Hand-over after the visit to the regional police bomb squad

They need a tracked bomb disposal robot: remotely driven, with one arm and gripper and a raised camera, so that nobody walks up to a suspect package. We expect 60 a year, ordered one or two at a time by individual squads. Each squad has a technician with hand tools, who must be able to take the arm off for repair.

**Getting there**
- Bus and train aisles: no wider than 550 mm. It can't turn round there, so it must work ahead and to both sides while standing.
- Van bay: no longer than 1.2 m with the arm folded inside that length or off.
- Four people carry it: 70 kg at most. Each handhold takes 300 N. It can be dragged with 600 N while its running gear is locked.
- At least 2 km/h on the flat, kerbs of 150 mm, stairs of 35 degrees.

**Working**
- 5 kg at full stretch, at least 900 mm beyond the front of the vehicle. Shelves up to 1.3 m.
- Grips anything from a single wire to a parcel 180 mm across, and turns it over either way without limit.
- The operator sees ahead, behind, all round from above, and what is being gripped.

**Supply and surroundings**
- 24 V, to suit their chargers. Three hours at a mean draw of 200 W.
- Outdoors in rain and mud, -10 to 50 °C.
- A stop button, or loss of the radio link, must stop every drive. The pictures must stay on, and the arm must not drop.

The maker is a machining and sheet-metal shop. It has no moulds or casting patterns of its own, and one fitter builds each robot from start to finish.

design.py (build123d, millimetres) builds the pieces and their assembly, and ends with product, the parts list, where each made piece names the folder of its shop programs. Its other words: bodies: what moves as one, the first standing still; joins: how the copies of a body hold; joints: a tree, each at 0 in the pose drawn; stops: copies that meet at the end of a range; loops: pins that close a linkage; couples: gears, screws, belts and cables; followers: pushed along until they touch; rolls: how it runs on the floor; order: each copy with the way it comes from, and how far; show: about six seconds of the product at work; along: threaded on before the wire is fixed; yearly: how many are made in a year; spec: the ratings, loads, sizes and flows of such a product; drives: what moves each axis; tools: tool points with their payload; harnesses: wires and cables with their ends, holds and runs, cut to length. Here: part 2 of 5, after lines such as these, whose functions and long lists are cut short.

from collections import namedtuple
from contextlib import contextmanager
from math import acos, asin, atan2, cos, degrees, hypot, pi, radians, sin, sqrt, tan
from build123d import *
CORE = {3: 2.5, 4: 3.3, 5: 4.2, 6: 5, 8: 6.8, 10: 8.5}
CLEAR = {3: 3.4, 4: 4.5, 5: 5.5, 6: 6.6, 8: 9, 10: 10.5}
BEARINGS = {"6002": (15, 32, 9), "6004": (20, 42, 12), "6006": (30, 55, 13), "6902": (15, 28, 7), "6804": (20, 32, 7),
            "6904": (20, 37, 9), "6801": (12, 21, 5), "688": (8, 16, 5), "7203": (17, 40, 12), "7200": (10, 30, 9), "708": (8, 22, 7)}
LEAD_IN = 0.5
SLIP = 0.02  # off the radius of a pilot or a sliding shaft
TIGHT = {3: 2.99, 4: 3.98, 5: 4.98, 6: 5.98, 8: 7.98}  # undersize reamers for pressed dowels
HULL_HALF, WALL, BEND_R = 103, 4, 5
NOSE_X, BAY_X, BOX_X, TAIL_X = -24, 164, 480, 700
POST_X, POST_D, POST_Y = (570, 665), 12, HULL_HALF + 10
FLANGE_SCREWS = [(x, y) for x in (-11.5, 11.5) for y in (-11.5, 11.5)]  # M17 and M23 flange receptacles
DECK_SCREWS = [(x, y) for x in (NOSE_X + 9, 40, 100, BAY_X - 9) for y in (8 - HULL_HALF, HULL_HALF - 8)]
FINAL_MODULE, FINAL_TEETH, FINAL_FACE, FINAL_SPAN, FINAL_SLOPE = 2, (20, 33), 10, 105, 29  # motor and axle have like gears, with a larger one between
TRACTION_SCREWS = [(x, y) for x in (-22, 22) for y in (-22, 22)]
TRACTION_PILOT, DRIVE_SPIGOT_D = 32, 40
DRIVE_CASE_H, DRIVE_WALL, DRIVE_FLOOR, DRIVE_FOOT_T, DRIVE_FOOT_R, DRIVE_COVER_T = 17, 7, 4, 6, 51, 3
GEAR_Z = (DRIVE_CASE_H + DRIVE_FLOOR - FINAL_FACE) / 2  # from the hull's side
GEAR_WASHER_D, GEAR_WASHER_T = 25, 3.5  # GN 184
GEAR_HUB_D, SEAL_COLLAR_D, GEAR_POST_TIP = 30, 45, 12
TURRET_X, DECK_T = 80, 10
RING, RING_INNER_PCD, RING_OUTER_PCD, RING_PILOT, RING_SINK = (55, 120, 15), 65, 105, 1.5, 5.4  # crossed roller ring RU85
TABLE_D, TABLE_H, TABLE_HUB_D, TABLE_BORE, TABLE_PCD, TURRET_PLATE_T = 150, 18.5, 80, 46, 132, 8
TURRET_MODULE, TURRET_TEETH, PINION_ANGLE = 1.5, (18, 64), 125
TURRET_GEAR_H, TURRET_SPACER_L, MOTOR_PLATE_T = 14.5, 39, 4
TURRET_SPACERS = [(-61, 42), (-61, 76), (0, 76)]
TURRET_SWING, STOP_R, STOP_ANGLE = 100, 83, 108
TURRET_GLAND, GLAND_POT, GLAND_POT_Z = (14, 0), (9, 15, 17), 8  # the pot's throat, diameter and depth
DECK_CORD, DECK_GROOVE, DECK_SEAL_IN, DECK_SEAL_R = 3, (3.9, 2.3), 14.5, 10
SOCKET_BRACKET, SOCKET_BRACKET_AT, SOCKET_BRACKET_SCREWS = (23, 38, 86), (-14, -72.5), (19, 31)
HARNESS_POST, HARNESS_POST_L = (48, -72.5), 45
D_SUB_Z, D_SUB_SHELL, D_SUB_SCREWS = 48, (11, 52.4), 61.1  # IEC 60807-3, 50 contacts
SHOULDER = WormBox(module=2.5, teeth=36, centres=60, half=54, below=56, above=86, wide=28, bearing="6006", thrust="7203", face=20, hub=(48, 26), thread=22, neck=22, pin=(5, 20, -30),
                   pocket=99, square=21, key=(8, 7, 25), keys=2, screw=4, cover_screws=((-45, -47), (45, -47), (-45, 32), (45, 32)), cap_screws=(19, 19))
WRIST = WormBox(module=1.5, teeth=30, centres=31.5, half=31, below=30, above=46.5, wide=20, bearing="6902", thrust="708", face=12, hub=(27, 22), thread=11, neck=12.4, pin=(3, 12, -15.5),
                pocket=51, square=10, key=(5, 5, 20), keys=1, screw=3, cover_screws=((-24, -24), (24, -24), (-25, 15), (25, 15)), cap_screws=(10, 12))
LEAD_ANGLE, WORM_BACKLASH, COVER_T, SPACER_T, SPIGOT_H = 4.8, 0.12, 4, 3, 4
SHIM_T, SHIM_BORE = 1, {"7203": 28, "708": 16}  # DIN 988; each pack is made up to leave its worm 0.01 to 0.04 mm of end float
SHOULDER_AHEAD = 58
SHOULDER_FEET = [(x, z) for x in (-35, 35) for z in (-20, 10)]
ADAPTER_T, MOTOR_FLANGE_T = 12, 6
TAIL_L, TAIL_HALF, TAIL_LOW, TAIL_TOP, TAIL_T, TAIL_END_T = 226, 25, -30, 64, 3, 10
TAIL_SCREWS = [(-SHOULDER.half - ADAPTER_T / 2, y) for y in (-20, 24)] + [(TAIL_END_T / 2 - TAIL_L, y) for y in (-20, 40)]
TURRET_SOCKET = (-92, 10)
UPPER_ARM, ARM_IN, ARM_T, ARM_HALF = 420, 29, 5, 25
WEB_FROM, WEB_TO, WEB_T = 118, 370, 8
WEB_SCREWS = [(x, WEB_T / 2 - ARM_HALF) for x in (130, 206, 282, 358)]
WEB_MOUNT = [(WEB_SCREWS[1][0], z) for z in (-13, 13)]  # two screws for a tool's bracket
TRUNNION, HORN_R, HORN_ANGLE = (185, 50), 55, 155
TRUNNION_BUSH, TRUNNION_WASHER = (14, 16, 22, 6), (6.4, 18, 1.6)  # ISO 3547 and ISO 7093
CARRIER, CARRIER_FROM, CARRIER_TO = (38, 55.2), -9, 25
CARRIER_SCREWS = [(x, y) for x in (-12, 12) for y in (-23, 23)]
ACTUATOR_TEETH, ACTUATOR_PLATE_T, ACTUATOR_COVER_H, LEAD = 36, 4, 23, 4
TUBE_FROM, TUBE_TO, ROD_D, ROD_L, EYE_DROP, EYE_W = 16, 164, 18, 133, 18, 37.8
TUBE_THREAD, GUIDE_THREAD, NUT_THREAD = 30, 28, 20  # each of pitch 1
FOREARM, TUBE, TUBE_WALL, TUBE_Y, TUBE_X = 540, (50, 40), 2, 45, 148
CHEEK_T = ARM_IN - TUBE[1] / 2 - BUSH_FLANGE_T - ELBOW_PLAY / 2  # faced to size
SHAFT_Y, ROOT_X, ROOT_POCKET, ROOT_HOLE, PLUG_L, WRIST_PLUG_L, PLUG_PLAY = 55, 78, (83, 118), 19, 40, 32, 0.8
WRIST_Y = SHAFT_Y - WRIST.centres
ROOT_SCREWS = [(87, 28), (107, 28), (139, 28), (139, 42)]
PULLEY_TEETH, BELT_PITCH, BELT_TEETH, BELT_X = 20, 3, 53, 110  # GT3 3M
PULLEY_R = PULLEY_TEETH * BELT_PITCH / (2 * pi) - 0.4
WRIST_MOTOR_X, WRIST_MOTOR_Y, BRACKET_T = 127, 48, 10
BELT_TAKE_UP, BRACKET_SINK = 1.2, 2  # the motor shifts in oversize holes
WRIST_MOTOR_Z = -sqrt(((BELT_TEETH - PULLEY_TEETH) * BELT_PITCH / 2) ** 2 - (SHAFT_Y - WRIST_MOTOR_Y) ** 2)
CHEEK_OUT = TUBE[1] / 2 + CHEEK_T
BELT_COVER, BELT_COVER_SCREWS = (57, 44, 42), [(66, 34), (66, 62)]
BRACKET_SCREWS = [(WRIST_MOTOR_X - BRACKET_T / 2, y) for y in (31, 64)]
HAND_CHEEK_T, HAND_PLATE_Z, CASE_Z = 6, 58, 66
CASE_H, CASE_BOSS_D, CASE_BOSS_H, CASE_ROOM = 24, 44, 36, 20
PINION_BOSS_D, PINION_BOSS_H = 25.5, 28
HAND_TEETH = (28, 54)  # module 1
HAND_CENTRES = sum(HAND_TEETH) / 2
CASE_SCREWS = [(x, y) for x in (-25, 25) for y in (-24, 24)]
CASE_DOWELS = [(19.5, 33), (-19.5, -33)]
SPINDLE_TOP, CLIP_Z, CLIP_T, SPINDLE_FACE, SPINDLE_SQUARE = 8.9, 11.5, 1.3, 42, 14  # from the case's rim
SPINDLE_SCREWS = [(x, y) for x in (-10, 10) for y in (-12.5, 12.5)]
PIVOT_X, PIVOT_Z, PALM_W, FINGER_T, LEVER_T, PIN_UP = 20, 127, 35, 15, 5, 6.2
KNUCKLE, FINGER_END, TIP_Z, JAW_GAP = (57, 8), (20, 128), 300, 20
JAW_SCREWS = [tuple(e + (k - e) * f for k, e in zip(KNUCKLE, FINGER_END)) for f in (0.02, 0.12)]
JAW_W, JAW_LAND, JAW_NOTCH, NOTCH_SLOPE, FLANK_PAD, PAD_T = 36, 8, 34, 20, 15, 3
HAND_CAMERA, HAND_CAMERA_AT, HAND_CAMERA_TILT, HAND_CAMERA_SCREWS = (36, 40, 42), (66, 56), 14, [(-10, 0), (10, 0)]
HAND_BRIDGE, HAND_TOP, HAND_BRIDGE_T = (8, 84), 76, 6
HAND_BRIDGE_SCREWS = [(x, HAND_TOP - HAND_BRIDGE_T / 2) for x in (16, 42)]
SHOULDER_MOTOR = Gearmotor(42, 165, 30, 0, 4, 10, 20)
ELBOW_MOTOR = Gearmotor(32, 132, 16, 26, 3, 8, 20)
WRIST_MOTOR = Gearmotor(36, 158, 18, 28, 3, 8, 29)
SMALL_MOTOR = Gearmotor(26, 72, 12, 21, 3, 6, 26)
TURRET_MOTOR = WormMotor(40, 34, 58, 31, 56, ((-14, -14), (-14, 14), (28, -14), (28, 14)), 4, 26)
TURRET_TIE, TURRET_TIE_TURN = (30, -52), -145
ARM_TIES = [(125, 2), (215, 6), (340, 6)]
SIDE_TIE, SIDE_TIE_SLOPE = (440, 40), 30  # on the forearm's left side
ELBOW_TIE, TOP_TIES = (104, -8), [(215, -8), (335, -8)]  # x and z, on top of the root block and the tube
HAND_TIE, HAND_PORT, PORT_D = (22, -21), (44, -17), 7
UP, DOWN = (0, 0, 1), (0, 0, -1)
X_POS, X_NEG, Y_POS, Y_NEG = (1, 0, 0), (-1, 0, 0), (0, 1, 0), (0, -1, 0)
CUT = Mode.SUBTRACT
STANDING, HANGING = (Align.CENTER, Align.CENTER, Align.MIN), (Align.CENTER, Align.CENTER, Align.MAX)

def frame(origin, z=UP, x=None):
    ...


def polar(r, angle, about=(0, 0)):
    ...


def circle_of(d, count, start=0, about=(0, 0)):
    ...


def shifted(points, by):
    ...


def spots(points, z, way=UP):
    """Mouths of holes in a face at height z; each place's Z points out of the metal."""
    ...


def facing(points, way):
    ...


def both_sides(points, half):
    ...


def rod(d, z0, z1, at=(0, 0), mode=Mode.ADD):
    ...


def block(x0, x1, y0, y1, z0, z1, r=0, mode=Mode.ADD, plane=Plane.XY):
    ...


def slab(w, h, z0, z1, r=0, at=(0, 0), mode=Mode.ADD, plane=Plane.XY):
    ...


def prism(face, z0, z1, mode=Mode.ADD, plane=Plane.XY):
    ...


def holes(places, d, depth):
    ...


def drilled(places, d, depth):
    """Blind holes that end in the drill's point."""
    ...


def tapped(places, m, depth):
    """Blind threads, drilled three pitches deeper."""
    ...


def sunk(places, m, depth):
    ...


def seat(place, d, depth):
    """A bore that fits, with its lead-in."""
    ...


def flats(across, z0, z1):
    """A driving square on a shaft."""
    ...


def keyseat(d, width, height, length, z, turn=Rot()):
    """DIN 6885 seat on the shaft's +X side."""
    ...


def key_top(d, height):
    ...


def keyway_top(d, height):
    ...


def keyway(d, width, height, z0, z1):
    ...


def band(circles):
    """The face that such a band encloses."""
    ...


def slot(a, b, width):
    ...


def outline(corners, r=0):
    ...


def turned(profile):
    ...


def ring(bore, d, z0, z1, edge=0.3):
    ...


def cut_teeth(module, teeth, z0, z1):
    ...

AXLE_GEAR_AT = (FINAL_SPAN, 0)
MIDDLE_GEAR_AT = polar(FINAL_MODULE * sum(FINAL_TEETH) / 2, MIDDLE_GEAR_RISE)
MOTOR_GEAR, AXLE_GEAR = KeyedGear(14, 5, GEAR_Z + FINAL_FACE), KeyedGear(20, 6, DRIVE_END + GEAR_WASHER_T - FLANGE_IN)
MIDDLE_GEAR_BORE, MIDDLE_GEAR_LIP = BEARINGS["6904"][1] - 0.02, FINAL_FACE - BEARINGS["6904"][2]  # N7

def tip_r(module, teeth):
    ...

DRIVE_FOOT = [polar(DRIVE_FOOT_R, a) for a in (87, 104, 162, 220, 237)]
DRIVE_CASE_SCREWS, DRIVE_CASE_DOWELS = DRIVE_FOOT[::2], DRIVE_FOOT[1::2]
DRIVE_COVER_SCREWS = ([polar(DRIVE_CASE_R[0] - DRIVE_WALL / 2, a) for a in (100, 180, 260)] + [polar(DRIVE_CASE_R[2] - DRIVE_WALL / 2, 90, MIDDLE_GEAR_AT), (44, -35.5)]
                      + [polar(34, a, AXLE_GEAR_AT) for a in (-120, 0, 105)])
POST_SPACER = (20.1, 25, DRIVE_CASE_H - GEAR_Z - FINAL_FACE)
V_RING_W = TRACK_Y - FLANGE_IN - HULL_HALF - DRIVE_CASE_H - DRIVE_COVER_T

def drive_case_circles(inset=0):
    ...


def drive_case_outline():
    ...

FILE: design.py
def make_left_drive_case():
    """It centres the motor, so that nothing is ever adjusted. Its thick lower wall rises to the hull's floor, as a skid."""
    post = BEARINGS["6904"][0]
    with BuildPart() as case:
        prism(band([drive_case_circles()[1], *((*p, 6.5) for p in DRIVE_FOOT)]), 0, DRIVE_FOOT_T)
        prism(drive_case_outline(), 0, DRIVE_CASE_H)
        prism(band(drive_case_circles(DRIVE_WALL)), DRIVE_FLOOR, DRIVE_CASE_H, CUT)
        rod(POST_SPACER[1], DRIVE_FLOOR, GEAR_Z + MIDDLE_GEAR_LIP, MIDDLE_GEAR_AT)
        rod(post - SLIP, DRIVE_FLOOR, DRIVE_CASE_H, MIDDLE_GEAR_AT)
        rod(GEAR_POST_TIP - 2 * SLIP, DRIVE_FLOOR, DRIVE_CASE_H + DRIVE_COVER_T, MIDDLE_GEAR_AT)
        rod(DRIVE_SPIGOT_D, 0.5 - WALL, 0)
        seat(frame((0, 0, 0.5 - WALL), DOWN), TRACTION_PILOT, WALL + DRIVE_FLOOR)
        sunk([Rot(0, 0, FINAL_SLOPE) * p for p in spots(TRACTION_SCREWS, DRIVE_FLOOR)], 5, DRIVE_FLOOR)
        holes(spots(DRIVE_CASE_SCREWS, DRIVE_FOOT_T), CLEAR[5], DRIVE_FOOT_T)
        holes(spots(DRIVE_CASE_DOWELS, DRIVE_FOOT_T), TIGHT[6], DRIVE_FOOT_T)
        tapped(spots(DRIVE_COVER_SCREWS, DRIVE_CASE_H), 3, 8)
    return case.part


def make_right_drive_case():
    return mirror(make_left_drive_case(), Plane.XY)


def make_drive_cover():
    with BuildPart() as cover:  # the axle's gear passes through it, and the V-ring's lip runs on it
        prism(drive_case_outline(), 0, DRIVE_COVER_T)
        holes(spots([AXLE_GEAR_AT], DRIVE_COVER_T), SEAL_COLLAR_D + 2, DRIVE_COVER_T)
        holes(spots([MIDDLE_GEAR_AT], DRIVE_COVER_T), GEAR_POST_TIP, DRIVE_COVER_T)
        holes(spots(DRIVE_COVER_SCREWS, DRIVE_COVER_T), CLEAR[3], DRIVE_COVER_T)
    return cover.part


SEAL_COLLAR = ring(GEAR_HUB_D + 0.15, SEAL_COLLAR_D, 0, V_RING_W + DRIVE_COVER_T, LEAD_IN)


def make_seal_collar():
    with BuildPart() as collar:
        turned(SEAL_COLLAR)
    return collar.part


def make_v_ring():
    with BuildPart() as seal:
        turned(shifted([(-0.4, 0), (4.6, 0), (4.6, 3.3), (2, 3.3), (5.2, V_RING_W - 0.6), (5.2, V_RING_W + 0.2), (4.6, V_RING_W + 0.2), (-0.4, 3.6)], (SEAL_COLLAR_D / 2, 0)))
    return seal.part


def make_traction_motor():
    with BuildPart() as motor:
        slab(64, 64, -64, 0, 6)
        rod(TRACTION_PILOT, 0, 3)
        with Locations(frame((32, 0, -33), X_POS)):
            Cylinder(30, 88, align=STANDING)
        slab(60, 60, 120, 152, 10, (0, -33), plane=Plane.YZ)  # brake, encoder and drive
        holes([Pos(0, 0, 3)], 17.1, 20)
        holes(spots(TRACTION_SCREWS, 0), 5, 11)
    return motor.part


TRACTION_REACH = WALL + MOTOR_GEAR.length - GEAR_WASHER_T - 0.5


def make_traction_shaft():
    d, key, _ = MOTOR_GEAR
    with BuildPart() as shaft:
        rod(17, -17, WALL)
        rod(d, WALL, TRACTION_REACH)
        block(0, key_top(d, key), 0.01 - key / 2, key / 2 - 0.01, WALL, TRACTION_REACH)
        holes([Pos(0, 0, TRACTION_REACH)], 5, 14)  # DIN 332 D centre thread
    return shaft.part


# ================================================================ turret
PINION_AT = polar(TURRET_MODULE * sum(TURRET_TEETH) / 2, PINION_ANGLE)
STOP_SCREWS = [polar(STOP_R, a) for a in (-STOP_ANGLE, STOP_ANGLE)]
TABLE_SCREWS = [polar(TABLE_PCD / 2, a * side) for a in (40, 90, 140) for side in (-1, 1)]
RING_INNER, RING_OUTER = circle_of(RING_INNER_PCD, 8), circle_of(RING_OUTER_PCD, 8, 22.5)


def deck_seal_line(grow=0):
    x0, x1, y = NOSE_X - TURRET_X + DECK_SEAL_IN - grow, BAY_X - TURRET_X - DECK_SEAL_IN + grow, HULL_HALF - DECK_SEAL_IN + grow
    return outline([(x0, -y), (x1, -y), (x1, y), (x0, y)], DECK_SEAL_R + grow)


def make_deck():
    width, depth = DECK_GROOVE
    with BuildPart() as deck:
        block(NOSE_X - TURRET_X, BAY_X - TURRET_X, -HULL_HALF, HULL_HALF, 0, DECK_T, 2)
        seat(Pos(0, 0, DECK_T), TABLE_HUB_D + 0.4, DECK_T)
        seat(frame((0, 0, 0), DOWN), RING[1], RING_PILOT)
        prism(Face(deck_seal_line(width / 2).outer_wire(), [deck_seal_line(-width / 2).outer_wire()]), 0, depth, CUT)
        holes(spots(RING_OUTER + TURRET_SPACERS, DECK_T), 5, DECK_T)
        holes(spots(STOP_SCREWS, DECK_T), 8, DECK_T)
        holes(spots(shifted([(x, 0) for x in SOCKET_BRACKET_SCREWS], SOCKET_BRACKET_AT), DECK_T), 4, DECK_T)
        sunk(spots([HARNESS_POST], DECK_T), 3, DECK_T)
        sunk(spots(shifted(DECK_SCREWS, (-TURRET_X, 0)), DECK_T), 5, DECK_T)
    return deck.part


def make_deck_seal():
    path = deck_seal_line().outer_wire()
    with BuildPart() as seal:
        with BuildSketch(Plane(path @ 0, z_dir=path % 0)):
            Circle(DECK_CORD / 2)
        sweep(path=path)
    return seal.part


D_SUB_PLACE, JACK_POSTS = frame((0, 0, D_SUB_Z), Y_NEG), [(0, -D_SUB_SCREWS / 2), (0, D_SUB_SCREWS / 2)]


def make_socket_bracket():
    width, foot, leg = SOCKET_BRACKET
    with BuildPart() as bracket:
        block(0, 2 * foot, 0, 2 * leg, -width / 2, width / 2, BEND_R + WALL, plane=Plane.YZ)
        block(WALL, 3 * foot, WALL, 3 * leg, -width / 2, width / 2, BEND_R, CUT, Plane.YZ)
        block(-width / 2, width / 2, 0, foot, 0, leg, mode=Mode.INTERSECT)
        slab(D_SUB_SHELL[0] + 0.6, D_SUB_SHELL[1] + 0.6, -WALL, 0, 2, (0, D_SUB_Z), CUT, Plane.XZ)
        holes([D_SUB_PLACE * p for p in spots(JACK_POSTS, 0)], 3, WALL)
        holes(spots([(0, y) for y in SOCKET_BRACKET_SCREWS], WALL), CLEAR[4], WALL)
    return bracket.part


def make_deck_socket():
    with BuildPart() as socket:
        slab(15.4, 67, 0, 1, 1)
        slab(*D_SUB_SHELL, -7, 7, 2.5)
        holes(spots(JACK_POSTS, 1), 3.1, 1)
    return socket.part


def make_jack_post():
    with BuildPart() as post:
        hexagon(5, 0, 5)
        rod(3, -6, 0)
    return post.part


SEAL_Z, SEAL_CORD, SEAL_BORE, STOP_PIN_Z = 4.3, 2, 77, 14
TURNTABLE = [(TABLE_BORE / 2, -3, 1), (RING[0] / 2 - SLIP, -3, LEAD_IN), (RING[0] / 2 - SLIP, 0), (TABLE_HUB_D / 2, 0, LEAD_IN),
             (TABLE_HUB_D / 2, SEAL_Z - 1.3), (SEAL_BORE / 2, SEAL_Z - 1.3), (SEAL_BORE / 2, SEAL_Z + 1.3), (TABLE_HUB_D / 2, SEAL_Z + 1.3),
             (TABLE_HUB_D / 2, 9.5), (TABLE_D / 2, 9.5, 0.5), (TABLE_D / 2, TABLE_H, 0.5), (TABLE_BORE / 2, TABLE_H, 1)]


def make_turntable():
    with BuildPart() as table:
        turned(TURNTABLE)
        holes(spots(RING_INNER, TABLE_H), CLEAR[5], TABLE_H)
        holes(spots(RING_INNER, TABLE_H), 9.5, RING_SINK)
        holes(spots(TABLE_SCREWS, TABLE_H), 6, 9)
        drilled(facing([(TABLE_D / 2, 0, STOP_PIN_Z)], X_POS), TIGHT[5], 11)
    return table.part


TURRET_GEAR = [(TABLE_BORE / 2, 0, 2), (tip_r(TURRET_MODULE, TURRET_TEETH[1]), 0), (tip_r(TURRET_MODULE, TURRET_TEETH[1]), 12), (39, 12), (39, TURRET_GEAR_H, 0.3),
               (RING[0] / 2 - SLIP, TURRET_GEAR_H), (RING[0] / 2 - SLIP, TURRET_GEAR_H + 3, LEAD_IN), (TABLE_BORE / 2, TURRET_GEAR_H + 3, 1)]


def make_turret_gear():
    with BuildPart() as gear:
        turned(TURRET_GEAR)
        cut_teeth(TURRET_MODULE, TURRET_TEETH[1], 0, 12)
        holes(spots(RING_INNER, TURRET_GEAR_H), CLEAR[5], TURRET_GEAR_H)
    return gear.part


# Pinions with a hub, and a keyway and set screw on +X: the teeth stand on z = 0. One with a nose is clamped by a nut in its face instead of keyed.
Pinion = namedtuple("Pinion", "module teeth face bore hub length screw key nose")
TURRET_PINION = Pinion(TURRET_MODULE, TURRET_TEETH[0], 14, 10, 22, 22, 4, 3, 0)
ACTUATOR_PINION = Pinion(1, ACTUATOR_TEETH, 8, 8, 20, 15, 4, 2, 0)
ACTUATOR_GEAR = ACTUATOR_PINION._replace(key=0, nose=5)
SMALL_PINION = Pinion(1, HAND_TEETH[0], 6, 6, 16, 13, 3, 2, 0)


def pinion_profile(g):
    nose = [(7.5, g.length), (7.5, g.length + g.nose, 0.3)] if g.nose else []
    recess = [(10, g.nose), (10, 0)] if g.nose else []
    return [(g.bore / 2, g.nose, LEAD_IN), *recess, (tip_r(g.module, g.teeth), 0), (tip_r(g.module, g.teeth), g.face), (g.hub / 2, g.face), (g.hub / 2, g.length, 0.3), *nose,
            (g.bore / 2, g.length + g.nose, LEAD_IN)]


def pinion(g, profile=None):
    with BuildPart() as gear:
        turned(profile or pinion_profile(g))
        cut_teeth(g.module, g.teeth, 0, g.face)
        if g.key:
            keyway(g.bore, g.key, g.key, -g.length, g.length)
        holes(facing([(g.hub / 2, 0, (g.face + g.length) / 2)], X_POS), g.screw, g.hub / 2)
    return gear.part


def make_turret_pinion():
    return pinion(TURRET_PINION)


def make_turret_motor_plate():
    with BuildPart() as plate:
        block(-68, 7, 29, 83, 0, MOTOR_PLATE_T, 5)
        holes(spots(TURRET_SPACERS, MOTOR_PLATE_T), CLEAR[5], MOTOR_PLATE_T)
        holes(spots([PINION_AT], MOTOR_PLATE_T), 14.2, MOTOR_PLATE_T)
        holes(spots(shifted(TURRET_MOTOR.screws, PINION_AT), MOTOR_PLATE_T), 4, MOTOR_PLATE_T)
    return plate.part


TURRET_SPACER = ring(5.3, 11, 0, TURRET_SPACER_L)


def make_turret_spacer():
    with BuildPart() as spacer:
        turned(TURRET_SPACER)
    return spacer.part


FOOT_SCREWS = [(-SHOULDER_AHEAD - x, z) for x, z in SHOULDER_FEET]


def make_turret_plate():
    nose = 6 - SHOULDER_AHEAD - SHOULDER.half
    with BuildPart() as plate:
        prism(band([(0, 0, TABLE_D / 2), (nose, SHOULDER.wide - 6, 6), (nose, 6 - SHOULDER.wide, 6)]), 0, TURRET_PLATE_T)
        holes(spots([TURRET_GLAND], TURRET_PLATE_T), 16, TURRET_PLATE_T)  # M16x1.5 gland
        sunk(spots(TABLE_SCREWS, TURRET_PLATE_T), 6, TURRET_PLATE_T)
        sunk(spots(FOOT_SCREWS, 0, DOWN), 6, TURRET_PLATE_T)
        holes(spots([TURRET_TIE], TURRET_PLATE_T), 3, TURRET_PLATE_T)
    return plate.part


def make_slewing_ring_outer():
    with BuildPart() as part:
        turned(ring(85, RING[1], 0, RING[2]))
        holes(spots(RING_OUTER, 0, DOWN), CLEAR[5], RING[2])
        holes(spots(RING_OUTER, 0, DOWN), 9.5, RING_SINK)
    return part.part


def make_slewing_ring_inner():
    with BuildPart() as part:
        turned([(RING[0] / 2, 0), (40, 0), (40, 1), (42.3, 1), (42.3, RING[2] - 1), (40, RING[2] - 1), (40, RING[2]), (RING[0] / 2, RING[2])])
        holes(spots(RING_INNER, 0, DOWN), 5, RING[2])
    return part.part


def make_turret_seal():
    with BuildPart() as seal:
        Torus((SEAL_BORE + SEAL_CORD) / 2, SEAL_CORD / 2)
    return seal.part


# ================================================================ worm gearboxes
def wheel_r(g):
    return g.module * g.teeth / 2 / cos(radians(LEAD_ANGLE))


def worm_r(g):
    return g.centres - wheel_r(g)


def worm_lead(g):
    return pi * g.module / cos(radians(LEAD_ANGLE))


def worm_root_width(g):
    return worm_lead(g) / 2 + WORM_BACKLASH - 2.5 * g.module * tan(radians(20))


def thrust_z(g):
    """From the worm's middle to each of its bearings."""
    return g.half - SPIGOT_H - BEARINGS[g.thrust][2]


def bearing_z(g):
    """From the wheel's middle to each of its bearings."""
    return g.hub[1] / 2


def cap_points(g):
    return [(x * g.cap_screws[0], y * g.cap_screws[1]) for x in (-1, 1) for y in (-1, 1)]


def worm_end(g, way):
    """The mouth of the worm's bore, in front (1) or behind (-1)."""
    return frame((way * g.half, g.centres, 0), (way, 0, 0), Y_POS)


def worm_housing(g):
    top = g.wide - COVER_T
    block(-g.half, g.half, -g.below, g.above, -g.wide, top)
    seat(Pos(0, 0, top), g.pocket, top + bearing_z(g))
    seat(Pos(0, 0, -bearing_z(g)), BEARINGS[g.bearing][1], BEARINGS[g.bearing][2] + 0.1)
    rod(BEARINGS[g.bearing][1] - 4, -g.wide, 0, mode=CUT)
    tapped(spots(g.cover_screws, top), g.screw, 2.5 * g.screw)
    tapped([worm_end(g, 1) * p for p in spots(cap_points(g), 0)], g.screw, 2.5 * g.screw)


def make_shoulder_housing():
    g = SHOULDER
    with BuildPart() as housing:
        worm_housing(g)
        for way in (1, -1):
            seat(worm_end(g, way), BEARINGS[g.thrust][1], g.half)
        tapped([worm_end(g, -1) * p for p in spots(cap_points(g), 0)], g.screw, 13.5)
        tapped(facing([(x, -g.below, z) for x, z in SHOULDER_FEET], Y_NEG), 6, 13.5)
    return housing.part


def tube_plug(x0, x1, y):
    """It enters the tightest extruded tube. Screws draw it against the top and the right wall, and epoxy fills the rest."""
    slab(TUBE[0] - 2 * TUBE_WALL - PLUG_PLAY, TUBE[1] - 2 * TUBE_WALL - PLUG_PLAY, x0, x1, 3, (y + PLUG_PLAY / 2, PLUG_PLAY / 2), plane=Plane.YZ)


def plug_screws(x, y, depth):
    """By size: in the top and in the right wall, at that depth under the outside of a tube whose middle is at y."""
    return {5: facing([(x, y + TUBE[0] / 2 - depth, z) for z in (-11.5, 11.5)], Y_POS), 3: spots([(x, y - 15), (x, y)], TUBE[1] / 2 - depth)}


def tap_plug(x, y):
    for m, places in plug_screws(x, y, TUBE_WALL).items():
        tapped(places, m, m + 6.5)


def make_wrist_housing():
    g = WRIST
    with BuildPart() as housing:
        worm_housing(g)
        tube_plug(-g.half - WRIST_PLUG_L, -g.half, TUBE_Y - WRIST_Y)
        seat(worm_end(g, 1), BEARINGS[g.thrust][1], 2 * g.half - SPIGOT_H)
        holes([worm_end(g, 1)], 15, 2 * g.half + WRIST_PLUG_L)
        tap_plug(-g.half - WRIST_PLUG_L / 2, TUBE_Y - WRIST_Y)
    return housing.part


def worm_cover(g):
    _, d, width = BEARINGS[g.bearing]
    face = g.wide - COVER_T
    with BuildPart() as cover:
        block(-g.half, g.half, -g.below, g.above, face, g.wide)
        turned([(0, bearing_z(g)), (d / 2 + 4, bearing_z(g)), (d / 2 + 4, face - 3), (g.pocket / 2 - SLIP, face - 3), (g.pocket / 2 - SLIP, face), (0, face)])
        seat(frame((0, 0, bearing_z(g)), DOWN), d, width + 0.1)
        rod(d - 4, 0, g.wide, mode=CUT)
        sunk(spots(g.cover_screws, g.wide), g.screw, COVER_T)
    return cover.part


def make_shoulder_cover():
    return worm_cover(SHOULDER)


def make_wrist_cover():
    return worm_cover(WRIST)


def worm_cap(g):
    d = BEARINGS[g.thrust][1]
    with BuildPart() as cap:
        slab(2 * g.cap_screws[0] + 2 * g.screw + 2, 2 * g.cap_screws[1] + 2 * g.screw + 2, 0, COVER_T, g.screw + 1)
        rod(d - 2 * SLIP, SHIM_T - SPIGOT_H, 0)
        rod(d - 6, -SPIGOT_H, -1, mode=CUT)
        holes(spots(cap_points(g), COVER_T), CLEAR[g.screw], COVER_T)
    return cap.part


def make_shoulder_worm_cap():
    return worm_cap(SHOULDER)


def make_wrist_worm_cap():
    return worm_cap(WRIST)


def make_worm_shims(g):
    return make_washer(SHIM_BORE[g.thrust], BEARINGS[g.thrust][1] - 0.1, SHIM_T)


def cut_worm(g):
    """A right-handed single-start groove that crosses +X at z = 0."""
    lead, root, depth = worm_lead(g), worm_r(g) - 1.25 * g.module, 2.4 * g.module
    low, high = worm_root_width(g) / 2, worm_root_width(g) / 2 + depth * tan(radians(20))
    section = Plane.XZ * outline([(root, -low), (root + depth, -high), (root + depth, high), (root, low)])
    turn = Solid.sweep(section, Wire([Edge.make_helix(lead, lead, worm_r(g))]), is_frenet=True)
    count = int(g.thread / lead + 1.5)
    for k in range(-count - 1, count):
        add(Pos(0, 0, (k + 0.25) * lead) * Rot(0, 0, 90) * turn, mode=CUT, clean=False)


def worm_pin_hole(g, d):
    holes(facing([(g.neck, 0, g.pin[2])], X_POS), d, 2 * g.neck)


def make_worm(g):
    bore, neck, tip, end = BEARINGS[g.thrust][0] / 2 + SLIP, g.neck / 2, worm_r(g) + g.module, thrust_z(g)
    with BuildPart() as worm:
        turned([(bore, -end, LEAD_IN), (neck, -end, 0.3), (neck, -g.thread), (tip, -g.thread, 1), (tip, g.thread, 1), (neck, g.thread), (neck, end, 0.3), (bore, end, LEAD_IN)])
        worm_pin_hole(g, g.pin[0])
        cut_worm(g)
    return worm.part


WORM_TAIL, WORM_NOSE = SHOULDER.half + ADAPTER_T - 3, SHOULDER.half - SPIGOT_H
WORM_KEY_SLOT = (-WORM_TAIL - 5, 11 - WORM_TAIL)
WORM_SHAFT = [(0, 20 - WORM_TAIL), (5, 20 - WORM_TAIL), (5, -WORM_TAIL), (8.5, -WORM_TAIL, LEAD_IN), (8.5, WORM_NOSE, LEAD_IN), (0, WORM_NOSE)]


def make_worm_shaft():
    with BuildPart() as shaft:
        turned(WORM_SHAFT)
        prism(slot(*[(0, z) for z in WORM_KEY_SLOT], 3.1), 0, 10, CUT, Plane.YZ)  # takes the motor's key
        worm_pin_hole(SHOULDER, TIGHT[SHOULDER.pin[0]])
    return shaft.part


def worm_gap(g, z):
    """The gap on +Y that the worm's thread rolls out of its wheel, in the plane at that height."""
    slope, rise = tan(radians(20)), worm_lead(g) / (2 * pi)
    deep, shallow = sqrt((worm_r(g) + 1.2 * g.module) ** 2 - z ** 2), worm_r(g) - 1.2 * g.module

    def contact(side, y):
        r, depth = hypot(y, z), y - worm_r(g)
        flank = side * (worm_lead(g) / 4 - (r - worm_r(g)) * slope) - rise * atan2(z, y)
        x = depth / (side * slope * y / r - rise * z / r ** 2)
        return Vector(x, wheel_r(g) - depth, z).rotate(Axis.Z, degrees((x - flank) / wheel_r(g)))

    left, right = ([contact(side, deep + (shallow - deep) * k / 5) for k in range(6)] for side in (-1, 1))
    root = Edge.make_three_point_arc(right[0], (0, g.centres - deep - 0.15 * g.module, z), left[0])
    return Face(Wire([Edge.make_spline(left), Edge.make_line(left[-1], right[-1]), Edge.make_spline(right[::-1]), root]))


def key_turns(g):
    return [Rot(0, 0, 360 * k / g.keys) for k in range(g.keys)]


def make_worm_wheel(g):
    bore, tip, end = BEARINGS[g.bearing][0], wheel_r(g) + 1.25 * g.module, bearing_z(g)
    half = [(tip, g.face / 2, 1), (tip - 5 * g.module, g.face / 2), (tip - 5 * g.module, g.face / 4), (g.hub[0] / 2, g.face / 4), (g.hub[0] / 2, end - 0.5),
            (0.63 * bore, end - 0.5), (0.63 * bore, end), (bore / 2 + SLIP, end, LEAD_IN)]
    gap = Solid.make_loft([worm_gap(g, k * (g.face / 2 + 0.2) / 2).outer_wire() for k in range(-2, 3)])
    with BuildPart() as wheel:
        turned(half + [(r, -z, *edge) for r, z, *edge in reversed(half)])
        Torus(g.centres, worm_r(g) - g.module, mode=CUT)  # the throat
        for turn in key_turns(g):
            block(0, keyway_top(bore, g.key[1]), -g.key[0] / 2, g.key[0] / 2, -end, end, mode=CUT, plane=Plane(turn))
        add([Rot(0, 0, 360 * (k + 0.5) / g.teeth - 90) * gap for k in range(g.teeth)], mode=CUT, clean=False)
    return wheel.part


ARM_OUT, HAND_IN = ARM_IN + ARM_T, WRIST.wide + 1
HAND_OUT = HAND_IN + HAND_CHEEK_T
SHOULDER_SHAFT = ring(0, 30, 0.3 - ARM_OUT, ARM_OUT - 0.3, LEAD_IN)
WRIST_SHAFT = ring(0, 15, -HAND_OUT, HAND_OUT, LEAD_IN)


def output_shaft(g, profile):
    turned(profile)
    flats(g.square, g.wide + 0.7, 2 * g.wide)
    flats(g.square, -2 * g.wide, -g.wide - 0.7)
    for turn in key_turns(g):
        keyseat(BEARINGS[g.bearing][0], *g.key[:2], g.key[2] + g.key[0], 0, turn)


def make_shoulder_shaft():
    with BuildPart() as shaft:
        output_shaft(SHOULDER, SHOULDER_SHAFT)
        tapped(both_sides([(0, 0)], ARM_OUT - 0.3), 6, 12.5)
    return shaft.part


def make_wrist_shaft():
    with BuildPart() as shaft:
        output_shaft(WRIST, WRIST_SHAFT)
    return shaft.part


SHOULDER_SPACER, WRIST_SPACER = ring(30.1, 37, 0, SPACER_T), ring(15.1, 19, 0, SPACER_T)


def make_shoulder_spacer():
    with BuildPart() as spacer:
        turned(SHOULDER_SPACER)
    return spacer.part


def make_wrist_spacer():
    with BuildPart() as spacer:
        turned(WRIST_SPACER)
    return spacer.part


def tail_wall(thickness, screws):
    """A wall between the tail cheeks: X is up, from the worm's axis."""
    block(TAIL_LOW - SHOULDER.centres, TAIL_HALF, -TAIL_HALF, TAIL_HALF, 0, thickness, 4)
    for side in (-1, 1):
        tapped(facing([(y - SHOULDER.centres, side * TAIL_HALF, thickness / 2) for _, y in screws], (0, side, 0)), 3, 8)


def make_motor_adapter():
    with BuildPart() as adapter:
        tail_wall(ADAPTER_T, TAIL_SCREWS[:2])
        rod(BEARINGS[SHOULDER.thrust][1] - 2 * SLIP, -SPIGOT_H, 0)
        seat(Pos(0, 0, ADAPTER_T), SHOULDER_MOTOR.pilot, ADAPTER_T + SPIGOT_H)
        holes(spots(cap_points(SHOULDER), ADAPTER_T), CLEAR[4], ADAPTER_T)
    return adapter.part


def make_tail_end():
    with BuildPart() as end:
        tail_wall(TAIL_END_T, TAIL_SCREWS[2:])
        holes([Pos(0, 0, TAIL_END_T)], SHOULDER_MOTOR.d, TAIL_END_T)
    return end.part


def tail_cheek():
    front = -SHOULDER.half - 0.5
    prism(outline([(front, TAIL_LOW), (front, 34), (-96, 34), (-104, TAIL_TOP), (-TAIL_L, TAIL_TOP), (-TAIL_L, TAIL_LOW)], 3), 0, TAIL_T)


def make_right_tail_cheek():
    with BuildPart() as cheek:
        tail_cheek()
        sunk(spots(TAIL_SCREWS, TAIL_T), 3, TAIL_T)
    return cheek.part


def make_left_tail_cheek():
    with BuildPart() as cheek:
        tail_cheek()
        sunk(spots(TAIL_SCREWS, 0, DOWN), 3, TAIL_T)
        holes(spots([TURRET_SOCKET], TAIL_T), 17.3, TAIL_T)
        holes(spots(shifted(FLANGE_SCREWS, TURRET_SOCKET), TAIL_T), 3, TAIL_T)
    return cheek.part


# ================================================================ upper arm and elbow actuator
def make_arm_plate():
    with BuildPart() as plate:
        with BuildSketch():
            add(slot((0, 0), (UPPER_ARM, 0), 2 * ARM_HALF))
            add(band([(0, 0, 33), (80, 0, ARM_HALF - 1)]))
            add(band([(UPPER_ARM, 0, 33), (UPPER_ARM - 45, 0, ARM_HALF - 1)]))
            add(band([(TRUNNION[0] - 40, 15, 8), (TRUNNION[0] + 40, 15, 8), (*TRUNNION, 14)]))
            Rectangle(SHOULDER.square, SHOULDER.square, mode=CUT)
        extrude(amount=ARM_T)
        holes(spots([(UPPER_ARM, 0)], ARM_T), 15, ARM_T)
        holes(spots([TRUNNION], ARM_T), TRUNNION_BUSH[1], ARM_T)
        holes(spots(WEB_SCREWS, ARM_T), CLEAR[4], ARM_T)
        holes(spots(ARM_TIES, ARM_T), 3, ARM_T)
    return plate.part


def make_arm_web():
    with BuildPart() as web:
        block(WEB_FROM, WEB_TO, -ARM_IN, ARM_IN, 0, WEB_T)
        for (a, _), (b, _) in zip(WEB_SCREWS, WEB_SCREWS[1:]):
            prism(slot((a + 26, 0), (b - 26, 0), 32), 0, WEB_T, CUT)
        for side in (-1, 1):
            tapped(facing([(x, side * ARM_IN, WEB_T / 2) for x, _ in WEB_SCREWS], (0, side, 0)), 4, 9)
        holes(spots(WEB_MOUNT, WEB_T), 6, WEB_T)
    return web.part


ELBOW_AXLE = ring(0, 15 - SLIP, 0.3 - ARM_OUT, ARM_OUT - 0.3, LEAD_IN)
ELBOW_BUSH = (18, 20, 26, 12)
ELBOW_SLEEVE = ring(15, ELBOW_BUSH[0] - SLIP, -ARM_IN, ARM_IN)


def make_elbow_axle():
    with BuildPart() as axle:
        turned(ELBOW_AXLE)
        tapped(both_sides([(0, 0)], ARM_OUT - 0.3), 6, 12.5)
    return axle.part


def make_elbow_sleeve():
    with BuildPart() as sleeve:
        turned(ELBOW_SLEEVE)
    return sleeve.part


ACTUATOR_MOTOR_AT = (-ACTUATOR_TEETH, 0)
ACTUATOR_FACE = CARRIER_FROM - ACTUATOR_PLATE_T
TRUNNION_END = ARM_OUT + 0.4
TRUNNION_FACES = [frame((0, side * TRUNNION_END, 0), (0, side, 0)) for side in (-1, 1)]


def make_actuator_carrier():
    """Its trunnions are cut from the solid. At the peak thrust of 5.3 kN they bend with 40 MPa, and press their bushes with as much."""
    with BuildPart() as carrier:
        slab(*CARRIER, CARRIER_FROM, CARRIER_TO, 4)
        Cylinder(TRUNNION_BUSH[0] / 2 - SLIP, 2 * TRUNNION_END, rotation=(90, 0, 0))
        seat(frame((0, 0, CARRIER_FROM), DOWN), BEARINGS["7200"][1], 2 * BEARINGS["7200"][2])
        holes([Pos(0, 0, CARRIER_TO)], TUBE_THREAD, 10.5)
        holes([Pos(0, 0, CARRIER_TO)], TUBE_THREAD - 1, 12.5)
        rod(24, CARRIER_FROM, CARRIER_TO, mode=CUT)
        tapped(spots(CARRIER_SCREWS, CARRIER_FROM, DOWN), 4, 11)
        tapped(TRUNNION_FACES, 6, 12)
    return carrier.part


def actuator_outline():
    x, y = CARRIER_SCREWS[-1]
    r = CARRIER[1] / 2 - y
    return band([(0, 0, 22.5), (x, y, r), (-x, y, r), (*ACTUATOR_MOTOR_AT, 22.5), (-x, -y, r), (x, -y, r)])


def motor_screws(m, about=(0, 0)):
    return circle_of(m.pcd, 4 if m.d > 30 else 2, 45 if m.d > 30 else 0, about)


def make_actuator_plate():
    with BuildPart() as plate:
        prism(actuator_outline(), 0, ACTUATOR_PLATE_T)
        holes([Pos(0, 0, ACTUATOR_PLATE_T)], 23, ACTUATOR_PLATE_T)
        holes(spots([ACTUATOR_MOTOR_AT], ACTUATOR_PLATE_T), ELBOW_MOTOR.pilot + 0.2, ACTUATOR_PLATE_T)
        holes(spots(CARRIER_SCREWS, ACTUATOR_PLATE_T), CLEAR[4], ACTUATOR_PLATE_T)
        sunk(spots(motor_screws(ELBOW_MOTOR, ACTUATOR_MOTOR_AT), 0, DOWN), 3, ACTUATOR_PLATE_T)
    return plate.part


def make_actuator_cover():
    with BuildPart() as cover:
        prism(actuator_outline(), -ACTUATOR_COVER_H, 0)
        holes(spots([(0, 0), ACTUATOR_MOTOR_AT], 0), 40, ACTUATOR_COVER_H - 2)
        holes(spots(CARRIER_SCREWS, 0), CLEAR[4], ACTUATOR_COVER_H)
    return cover.part


def make_actuator_gear():
    return pinion(ACTUATOR_GEAR)


def make_actuator_pinion():
    return pinion(ACTUATOR_PINION)

# The rod's collar ends the stroke on the guide, and the nut on the carrier; the threads bear the screw's full thrust.
ACTUATOR_TUBE = [(13, TUBE_FROM), (TUBE_THREAD / 2, TUBE_FROM, LEAD_IN), (TUBE_THREAD / 2, CARRIER_TO - 2), (14.3, CARRIER_TO - 2), (14.3, CARRIER_TO), (16, CARRIER_TO), (16, TUBE_TO),
                 (GUIDE_THREAD / 2, TUBE_TO), (GUIDE_THREAD / 2, TUBE_TO - 9.5), (13.46, TUBE_TO - 9.5), (13.46, TUBE_TO - 12), (13, TUBE_TO - 13)]
WIPER = (ROD_D, 24, 3)
ROD_GUIDE = [(ROD_D / 2 + 0.06, -8), (GUIDE_THREAD / 2, -8, LEAD_IN), (GUIDE_THREAD / 2, -2), (13.3, -2), (13.3, 0), (16, 0), (16, 4, 0.3), (WIPER[1] / 2, 4), (WIPER[1] / 2, 1),
             (ROD_D / 2 + 0.06, 1)]
ACTUATOR_ROD = [(0, 118), (6.5, 118), (6.5, 11.5), (9.46, 11.5), (9.46, 9.5), (NUT_THREAD / 2, 9.5), (NUT_THREAD / 2, 0), (12.8, 0, 0.5), (12.8, 15, 0.5), (ROD_D / 2, 15), (ROD_D / 2, ROD_L, 1),
                (3.9, ROD_L), (3.9, ROD_L + 2.5), (5, ROD_L + 2.5), (5, ROD_L + 12.5, 0.8), (0, ROD_L + 12.5)]


def make_actuator_tube():
    with BuildPart() as tube:
        turned(ACTUATOR_TUBE)
    return tube.part


def make_rod_guide():
    with BuildPart() as guide:
        turned(ROD_GUIDE)
        drilled(spots(circle_of(28, 2), 4), 2, 2.5)  # for a pin spanner
    return guide.part


def make_actuator_rod():
    with BuildPart() as part:
        turned(ACTUATOR_ROD)
    return part.part


def make_rod_eye():
    with BuildPart() as eye:
        prism(band([(0, 0, 9), (2 - EYE_DROP, 7, 2), (2 - EYE_DROP, -7, 2)]), -EYE_W / 2, EYE_W / 2)
        holes([Pos(0, 0, EYE_W / 2)], 10, EYE_W)
        holes(facing([(-EYE_DROP, 0, 0)], X_NEG), 10, EYE_DROP)
    return eye.part


SCREW_NUT_Z = CARRIER_FROM - ACTUATOR_GEAR.length


def make_lead_screw():
    with BuildPart() as screw:
        rod(12, -CARRIER_FROM, 150)
        rod(15, -CARRIER_FROM, 3 - CARRIER_FROM)
        rod(10, CARRIER_FROM + 0.5, -CARRIER_FROM)
        rod(8, SCREW_NUT_Z - 8, -CARRIER_FROM)
        block(3.5, 5, -4, 4, SCREW_NUT_Z + 4, CARRIER_FROM - 4, mode=CUT)
    return screw.part


def make_lead_screw_nut():
    with BuildPart() as nut:
        turned([(6.05, -24), (12.5, -24, 0.5), (12.5, 0), (NUT_THREAD / 2, 0), (NUT_THREAD / 2, 8, 0.5), (6.05, 8)])
    return nut.part


# ================================================================ forearm
HORN = polar(HORN_R, HORN_ANGLE)
TUBE_LOW, TUBE_HIGH, TUBE_END = TUBE_Y - TUBE[0] / 2, TUBE_Y + TUBE[0] / 2, FOREARM - WRIST.half
TUBE_SCREWS = plug_screws(TUBE_X + PLUG_L / 2, TUBE_Y, 0), plug_screws(TUBE_END - WRIST_PLUG_L / 2, TUBE_Y, 0)
TUBE_TIES = facing([(x, TUBE_HIGH, z) for x, z in TOP_TIES], Y_POS) + [frame((*SIDE_TIE, -TUBE[1] / 2), DOWN) * Rot(0, 0, -SIDE_TIE_SLOPE)]


def elbow_cheek(z, way):
    """z: the outer face, which looks that way."""
    with BuildSketch() as shape:
        add(band([(0, 0, 26), (60, TUBE_LOW + 12, 10), (60, TUBE_HIGH - 10, 10), (-30, TUBE_HIGH - 14, 14), (*HORN, 13)]))
        add(outline([(30, TUBE_LOW), (TUBE_X, TUBE_LOW), (TUBE_X, TUBE_HIGH), (30, TUBE_HIGH)], 5))
    extrude(shape.sketch, CHEEK_T)
    seat(frame((0, 0, z), way), ELBOW_BUSH[1], CHEEK_T)
    holes(spots([HORN], CHEEK_T), TIGHT[8], CHEEK_T)
    sunk(spots(ROOT_SCREWS, z, way), 5, CHEEK_T)


def make_right_elbow_cheek():
    with BuildPart() as cheek:
        elbow_cheek(CHEEK_T, UP)
    return cheek.part


def make_left_elbow_cheek():
    with BuildPart() as cheek:
        elbow_cheek(0, DOWN)
        block(ROOT_POCKET[0] + 1, BELT_X + 5.5, 39, 63.5, 0, CHEEK_T, 2, CUT)  # belt window
        sunk(spots(BRACKET_SCREWS, CHEEK_T), 4, CHEEK_T)
        holes(spots(BELT_COVER_SCREWS, CHEEK_T), 4, CHEEK_T)
    return cheek.part


ROOT_MOUTH = frame((ROOT_X, SHAFT_Y, 0), X_NEG)


def make_root_block():
    with BuildPart() as root:  # the line shaft ends in the pocket, so that the belt slips over its pulley
        block(ROOT_X, TUBE_X, TUBE_LOW, TUBE_HIGH, -TUBE[1] / 2, TUBE[1] / 2)
        tube_plug(TUBE_X, TUBE_X + PLUG_L, TUBE_Y)
        block(*ROOT_POCKET, SHAFT_Y - 19, SHAFT_Y + 12.5, -TUBE[1] / 2, 12.5, 5.5, CUT)
        holes([ROOT_MOUTH], ROOT_HOLE, ROOT_POCKET[1] - ROOT_X + 1)
        seat(frame((ROOT_POCKET[1] + 1, SHAFT_Y, 0), X_NEG), BEARINGS["688"][1], BEARINGS["688"][2] + 0.1)
        holes([ROOT_MOUTH], 12.5, TUBE_X + PLUG_L - ROOT_X)
        holes(spots(ROOT_SCREWS, TUBE[1] / 2), 5, TUBE[1])
        tap_plug(TUBE_X + PLUG_L / 2, TUBE_Y)
        holes(facing([(ELBOW_TIE[0], TUBE_HIGH, ELBOW_TIE[1])], Y_POS), 3, 5)
    return root.part


def make_blanking_plug():
    with BuildPart() as plug:
        turned([(0, 0), (ROOT_HOLE / 2 - 1.2, 0), (ROOT_HOLE / 2 - 1.2, -5), (ROOT_HOLE / 2 + 0.2, -5, 0.6), (ROOT_HOLE / 2 + 0.2, 0), (11.5, 0), (11.5, 1.5, 0.8), (0, 1.5)])
    return plug.part


def make_forearm_tube():
    with BuildPart() as tube:
        slab(*TUBE, TUBE_X, TUBE_END, TUBE_WALL, (TUBE_Y, 0), plane=Plane.YZ)
        slab(TUBE[0] - 2 * TUBE_WALL, TUBE[1] - 2 * TUBE_WALL, TUBE_X, TUBE_END, 0, (TUBE_Y, 0), CUT, Plane.YZ)
        for places in TUBE_SCREWS:
            holes(places[5], CLEAR[5], TUBE_WALL)
            sunk(places[3], 3, TUBE_WALL)
        holes(TUBE_TIES, 3, TUBE_WALL)
    return tube.part


LINE_SHAFT = (BELT_X - 12 - FOREARM, WRIST.half - SPIGOT_H)  # its ends, from the worm's middle


def make_line_shaft():
    with BuildPart() as shaft:
        rod(8, *LINE_SHAFT)
        holes(facing([(4, 0, WRIST.pin[2])], X_POS), TIGHT[3], 8)
        block(3.5, 5, -4, 4, BELT_X - FOREARM - 14, BELT_X - FOREARM - 4, mode=CUT)
    return shaft.part


def make_wrist_motor_bracket():
    foot = -WRIST_MOTOR_Z - CHEEK_OUT
    with BuildPart() as bracket:
        block(-BELT_COVER[1] / 2, BELT_COVER[1] / 2, foot - BELT_COVER[2], foot, 0, BRACKET_T)
        rod(WRIST_MOTOR.pilot + BELT_TAKE_UP, 0, BRACKET_T, mode=CUT)
        holes(spots(motor_screws(WRIST_MOTOR), 0, DOWN), WRIST_MOTOR.screw + BELT_TAKE_UP, BRACKET_T)
        holes(spots(motor_screws(WRIST_MOTOR), 0, DOWN), 7, BRACKET_SINK)
        tapped(facing([(y - WRIST_MOTOR_Y, foot, BRACKET_T / 2) for _, y in BRACKET_SCREWS], Y_POS), 4, 9.5)
    return bracket.part


def make_belt_cover():
    front, (length, height, depth) = WRIST_MOTOR_X - BRACKET_T, BELT_COVER
    with BuildPart() as cover:
        block(front - length, front - 0.2, WRIST_MOTOR_Y - height / 2, WRIST_MOTOR_Y + height / 2, -depth, 0)
        block(front - length + 12, front + 20, WRIST_MOTOR_Y - height / 2 + 4, WRIST_MOTOR_Y + height / 2 - 4, 3 - depth, 0, 9, CUT)
        holes(spots(BELT_COVER_SCREWS, 0), CLEAR[4], depth)
        holes(spots(BELT_COVER_SCREWS, -depth, DOWN), 7.5, 14)
    return cover.part


def make_pulley(flanged):
    with BuildPart() as pulley:
        turned([(4, -6), (PULLEY_R, -6), (PULLEY_R, 6), (9, 6), (9, 12, 0.5), (4, 12)])
        for z in (-6, 5) if flanged else ():
            turned(ring(8, 22, z, z + 1))
        holes(facing([(9, 0, 9)], X_POS), 3, 9)
    return pulley.part


def make_wrist_belt():
    ends = (SHAFT_Y, 0), (WRIST_MOTOR_Y, WRIST_MOTOR_Z)
    with BuildPart() as belt:
        prism(slot(*ends, 2 * PULLEY_R + 2.4), -4.5, 4.5)
        prism(slot(*ends, 2 * PULLEY_R), -4.5, 4.5, CUT)
    return belt.part


# ================================================================ hand and gripper
HAND_CAMERA_PLACE = Pos(*HAND_CAMERA_AT) * Rot(0, 0, -HAND_CAMERA_TILT)


def make_hand_cheek():
    with BuildPart() as cheek:
        prism(outline([(-18, -18), (20, -30), (HAND_PLATE_Z, -30), (HAND_PLATE_Z, 35), (86, 35), (86, HAND_TOP + 2), (5, HAND_TOP + 2), (-38, 52)], 1.5), 0, HAND_CHEEK_T)
        slab(WRIST.square, WRIST.square, 0, HAND_CHEEK_T, mode=CUT)
        holes([HAND_CAMERA_PLACE * p for p in spots(HAND_CAMERA_SCREWS, HAND_CHEEK_T)], CLEAR[4], HAND_CHEEK_T)
        holes(spots(HAND_BRIDGE_SCREWS, HAND_CHEEK_T), CLEAR[3], HAND_CHEEK_T)
        holes(spots([HAND_TIE], HAND_CHEEK_T), 3, HAND_CHEEK_T)
        holes(spots([HAND_PORT], HAND_CHEEK_T), PORT_D, HAND_CHEEK_T)
        tapped(facing([(HAND_PLATE_Z, x, HAND_CHEEK_T / 2) for x, y in CASE_SCREWS if y > 0], X_POS), 3, 9)
    return cheek.part


def make_hand_bridge():
    with BuildPart() as bridge:
        block(*HAND_BRIDGE, -HAND_IN, HAND_IN, 0, HAND_BRIDGE_T)
        for side in (-1, 1):
            tapped(facing([(x, side * HAND_IN, HAND_BRIDGE_T / 2) for x, _ in HAND_BRIDGE_SCREWS], (0, side, 0)), 3, 11)
    return bridge.part


def case_outline():
    half = [(0, 0, 32.5), (*CASE_SCREWS[3], 6), (0, HAND_CENTRES, 19), (*CASE_SCREWS[1], 6)]
    return band(half + [(-x, -y, r) for x, y, r in half])


HAND_MOTORS = [(0, -HAND_CENTRES), (0, HAND_CENTRES)]
HAND_PLATE_T = CASE_Z - HAND_PLATE_Z


def make_hand_plate():
    with BuildPart() as plate:
        prism(case_outline(), -HAND_PLATE_T, 0)
        seat(Pos(), *BEARINGS["6801"][1:])
        rod(17, -6, 0, mode=CUT)
        holes(spots(HAND_MOTORS, 0), SMALL_MOTOR.pilot + SLIP, HAND_PLATE_T)
        sunk(spots([p for at in HAND_MOTORS for p in motor_screws(SMALL_MOTOR, at)], 0), 3, HAND_PLATE_T)
        holes(spots(CASE_SCREWS, 0), CLEAR[3], HAND_PLATE_T)
        holes(spots(CASE_DOWELS, 0), TIGHT[3], HAND_PLATE_T)
    return plate.part


def make_gear_case():
    _, d, width = BEARINGS["6804"]
    with BuildPart() as case:
        prism(case_outline(), 0, CASE_H)
        rod(CASE_BOSS_D, CASE_H, CASE_BOSS_H)
        rod(PINION_BOSS_D, CASE_H, PINION_BOSS_H, HAND_MOTORS[0])
        rod(59, 0, CASE_ROOM, mode=CUT)
        prism(slot(*HAND_MOTORS, 33), 0, CASE_ROOM, CUT)
        seat(frame((0, 0, CASE_ROOM), DOWN), d, width)
        seat(Pos(0, 0, CASE_BOSS_H), d, width)
        rod(d - 4, 0, CASE_BOSS_H, mode=CUT)
        seat(frame((*HAND_MOTORS[0], CASE_ROOM), DOWN), BEARINGS["6801"][1], BEARINGS["6801"][2] + 0.8)  # the pinion's bearing floats in it
        holes(spots(CASE_SCREWS, CASE_H), CLEAR[3], CASE_H)
        holes(spots(CASE_DOWELS, 0, DOWN), 3 + SLIP, 7)
    return case.part


SPINDLE = [(5, SPINDLE_TOP), (6.9, SPINDLE_TOP, 0.3), (6.9, CLIP_Z - 0.05), (6, CLIP_Z - 0.05), (6, CLIP_Z + CLIP_T), (6.9, CLIP_Z + CLIP_T), (6.9, CLIP_Z + 1.7),
           (10.005, CLIP_Z + 1.7, LEAD_IN), (10.005, CASE_BOSS_H), (11.7, CASE_BOSS_H), (11.7, CASE_BOSS_H + 1), (21, CASE_BOSS_H + 1, 0.3), (21, SPINDLE_FACE, 0.3), (5, SPINDLE_FACE)]
SPINDLE_GEAR = [(SPINDLE_SQUARE / 2, CLIP_Z + CLIP_T), (tip_r(1, HAND_TEETH[1]), CLIP_Z + CLIP_T), (tip_r(1, HAND_TEETH[1]), CASE_ROOM - 1), (11.7, CASE_ROOM - 1),
                (11.7, CASE_ROOM), (SPINDLE_SQUARE / 2, CASE_ROOM)]
GRIP_GEAR = [(0, -5), (6, -5, LEAD_IN), (6, 0), (7.2, 0), (7.2, 1), (tip_r(1, HAND_TEETH[1]), 1), (tip_r(1, HAND_TEETH[1]), 7), (8, 7), (8, SPINDLE_TOP - 1.1), (3, SPINDLE_TOP - 1.1),
             (3, 39, 0.6), (0, 39)]


def make_spindle():
    with BuildPart() as spindle:
        turned(SPINDLE)
        flats(SPINDLE_SQUARE, SPINDLE_TOP, CASE_ROOM + 0.3)
        sunk(spots(SPINDLE_SCREWS, CASE_BOSS_H + 1, DOWN), 3, 5)
    return spindle.part


def make_spindle_gear():
    with BuildPart() as gear:
        turned(SPINDLE_GEAR)
        cut_teeth(1, HAND_TEETH[1], CLIP_Z, CASE_ROOM)
        slab(SPINDLE_SQUARE, SPINDLE_SQUARE, CLIP_Z, CASE_ROOM, mode=CUT)
    return gear.part


def make_grip_screw_gear():
    with BuildPart() as gear:
        turned(GRIP_GEAR)
        cut_teeth(1, HAND_TEETH[1], 1, 7)
    return gear.part


def make_small_pinion():
    return pinion(SMALL_PINION)


# Its journal runs in the gear case, 6.5 mm from the teeth: of their 315 N at the rated torque, 75 N are left for the gearhead.
JOURNAL_R, JOURNAL_L = BEARINGS["6801"][0] / 2 + 0.005, BEARINGS["6801"][2] + 1
SPINDLE_PINION = [(SMALL_PINION.bore / 2, -JOURNAL_L, LEAD_IN), (JOURNAL_R, -JOURNAL_L, 0.3), (JOURNAL_R, -1), (7.2, -1), (7.2, 0), *pinion_profile(SMALL_PINION)[1:]]


def make_spindle_pinion():
    return pinion(SMALL_PINION, SPINDLE_PINION)


PALM_Z = CASE_Z + SPINDLE_FACE
TONGUE_T, PULL_ROD_L, PULL_THREAD = FINGER_T - 2 * LEVER_T - 0.2, 34.5, 21
PULL_ROD = ring(0, 9.9, -PULL_ROD_L, 7, LEAD_IN)


def make_pull_rod():
    with BuildPart() as part:
        turned(PULL_ROD)
        for side in (-1, 1):
            slab(12, 4, -10, 7, at=(0, side * (TONGUE_T / 2 + 2)), mode=CUT)
        holes(facing([(0, 5, 0)], Y_POS), TIGHT[4], 10)
        holes([frame((0, 0, -PULL_ROD_L), DOWN)], 6, PULL_THREAD)
        holes([frame((0, 0, -PULL_ROD_L), DOWN)], CORE[6], PULL_THREAD + 2)
    return part.part


def make_palm():
    height = PIVOT_Z - PALM_Z
    with BuildPart() as palm:
        prism(band([(-18, 2, 2), (18, 2, 2), (PIVOT_X, height, 9), (-PIVOT_X, height, 9)]), -PALM_W / 2, PALM_W / 2, plane=Plane.XZ)
        slab(4 * PIVOT_X, FINGER_T + 0.2, 3.5, 2 * height, mode=CUT)
        rod(10.5, 0, 3.5, mode=CUT)
        holes(facing([(x, PALM_W / 2, height) for x in (-PIVOT_X, PIVOT_X)], Y_POS), TIGHT[6], PALM_W)
        tapped(spots(SPINDLE_SCREWS, 0, DOWN), 3, 8)
    return palm.part


def along_lever(r):
    return polar(r, degrees(atan2(-PIN_UP, -PIVOT_X)))


def across_finger(start, end):
    """A strip across the finger, between two distances from its end."""
    return Pos(*FINGER_END) * Rot(0, 0, degrees(atan2(FINGER_END[1] - KNUCKLE[1], FINGER_END[0] - KNUCKLE[0]))) * outline([(start, -40), (end, -40), (end, 40), (start, 40)])


def make_finger():
    half = FINGER_T / 2
    with BuildPart() as finger:
        with BuildSketch(Plane.XY.offset(-half)):
            add(band([(0, 0, 10), (*KNUCKLE, 8.5)]))
            add(band([(*KNUCKLE, 9), (*FINGER_END, 8)]))
            fillet(vertices().sort_by_distance((KNUCKLE[0] - 12, KNUCKLE[1] + 7, 0))[0], 5.5)
        extrude(amount=FINGER_T)
        prism(band([(0, 0, 10), (*along_lever(21.8), 6.2)]), half - LEVER_T, half)
        prism(slot(along_lever(19.6), along_lever(21.8), 4.1), -half, half, CUT)
        prism(across_finger(-23.5, 10), 0, half, CUT)
        holes([Pos(0, 0, half)], 6.1, FINGER_T)
        holes(spots(JAW_SCREWS, 0), 4, half)
    return finger.part


JAW_FACE, JAW_TIP = JAW_GAP / 2 + PAD_T - PIVOT_X, TIP_Z - PIVOT_Z
NOTCH_ROOT = (JAW_FACE + JAW_NOTCH / 2 * tan(radians(NOTCH_SLOPE)), JAW_TIP - JAW_LAND - JAW_NOTCH / 2)


def make_jaw():
    """The tip pinches straps and wires; the notch behind it cradles a pipe, and keeps it from swinging."""
    half, (x, y) = FINGER_T / 2, NOTCH_ROOT
    shape = band([(*JAW_SCREWS[1], 8), (*FINGER_END, 8), (JAW_FACE + 3, JAW_TIP, 3), (JAW_FACE + 3, y - JAW_NOTCH / 2 - 3, 3)])
    with BuildPart() as jaw:
        prism(shape, -JAW_W / 2, JAW_W / 2)
        prism(across_finger(-30, 8.5), -JAW_W / 2, 0, CUT)
        prism(across_finger(-30, 8.5), half, JAW_W / 2, CUT)
        prism(outline([(x, y), polar(60, 90 + NOTCH_SLOPE, (x, y)), (x - 60, y), polar(60, -90 - NOTCH_SLOPE, (x, y))], 5.5), -JAW_W / 2, JAW_W / 2, CUT)
        sunk(spots(JAW_SCREWS, half), 4, half)
    return jaw.part


def rubber_pad(length):
    with BuildPart() as pad:
        slab(length, JAW_W, 0, PAD_T, 1)
    return pad.part


def make_jaw_pad():
    return rubber_pad(FLANK_PAD)


def make_tip_pad():
    return rubber_pad(JAW_LAND)


# ================================================================ bridge and mast
POSTS = [(x, side * POST_Y) for x in POST_X for side in (-1, 1)]
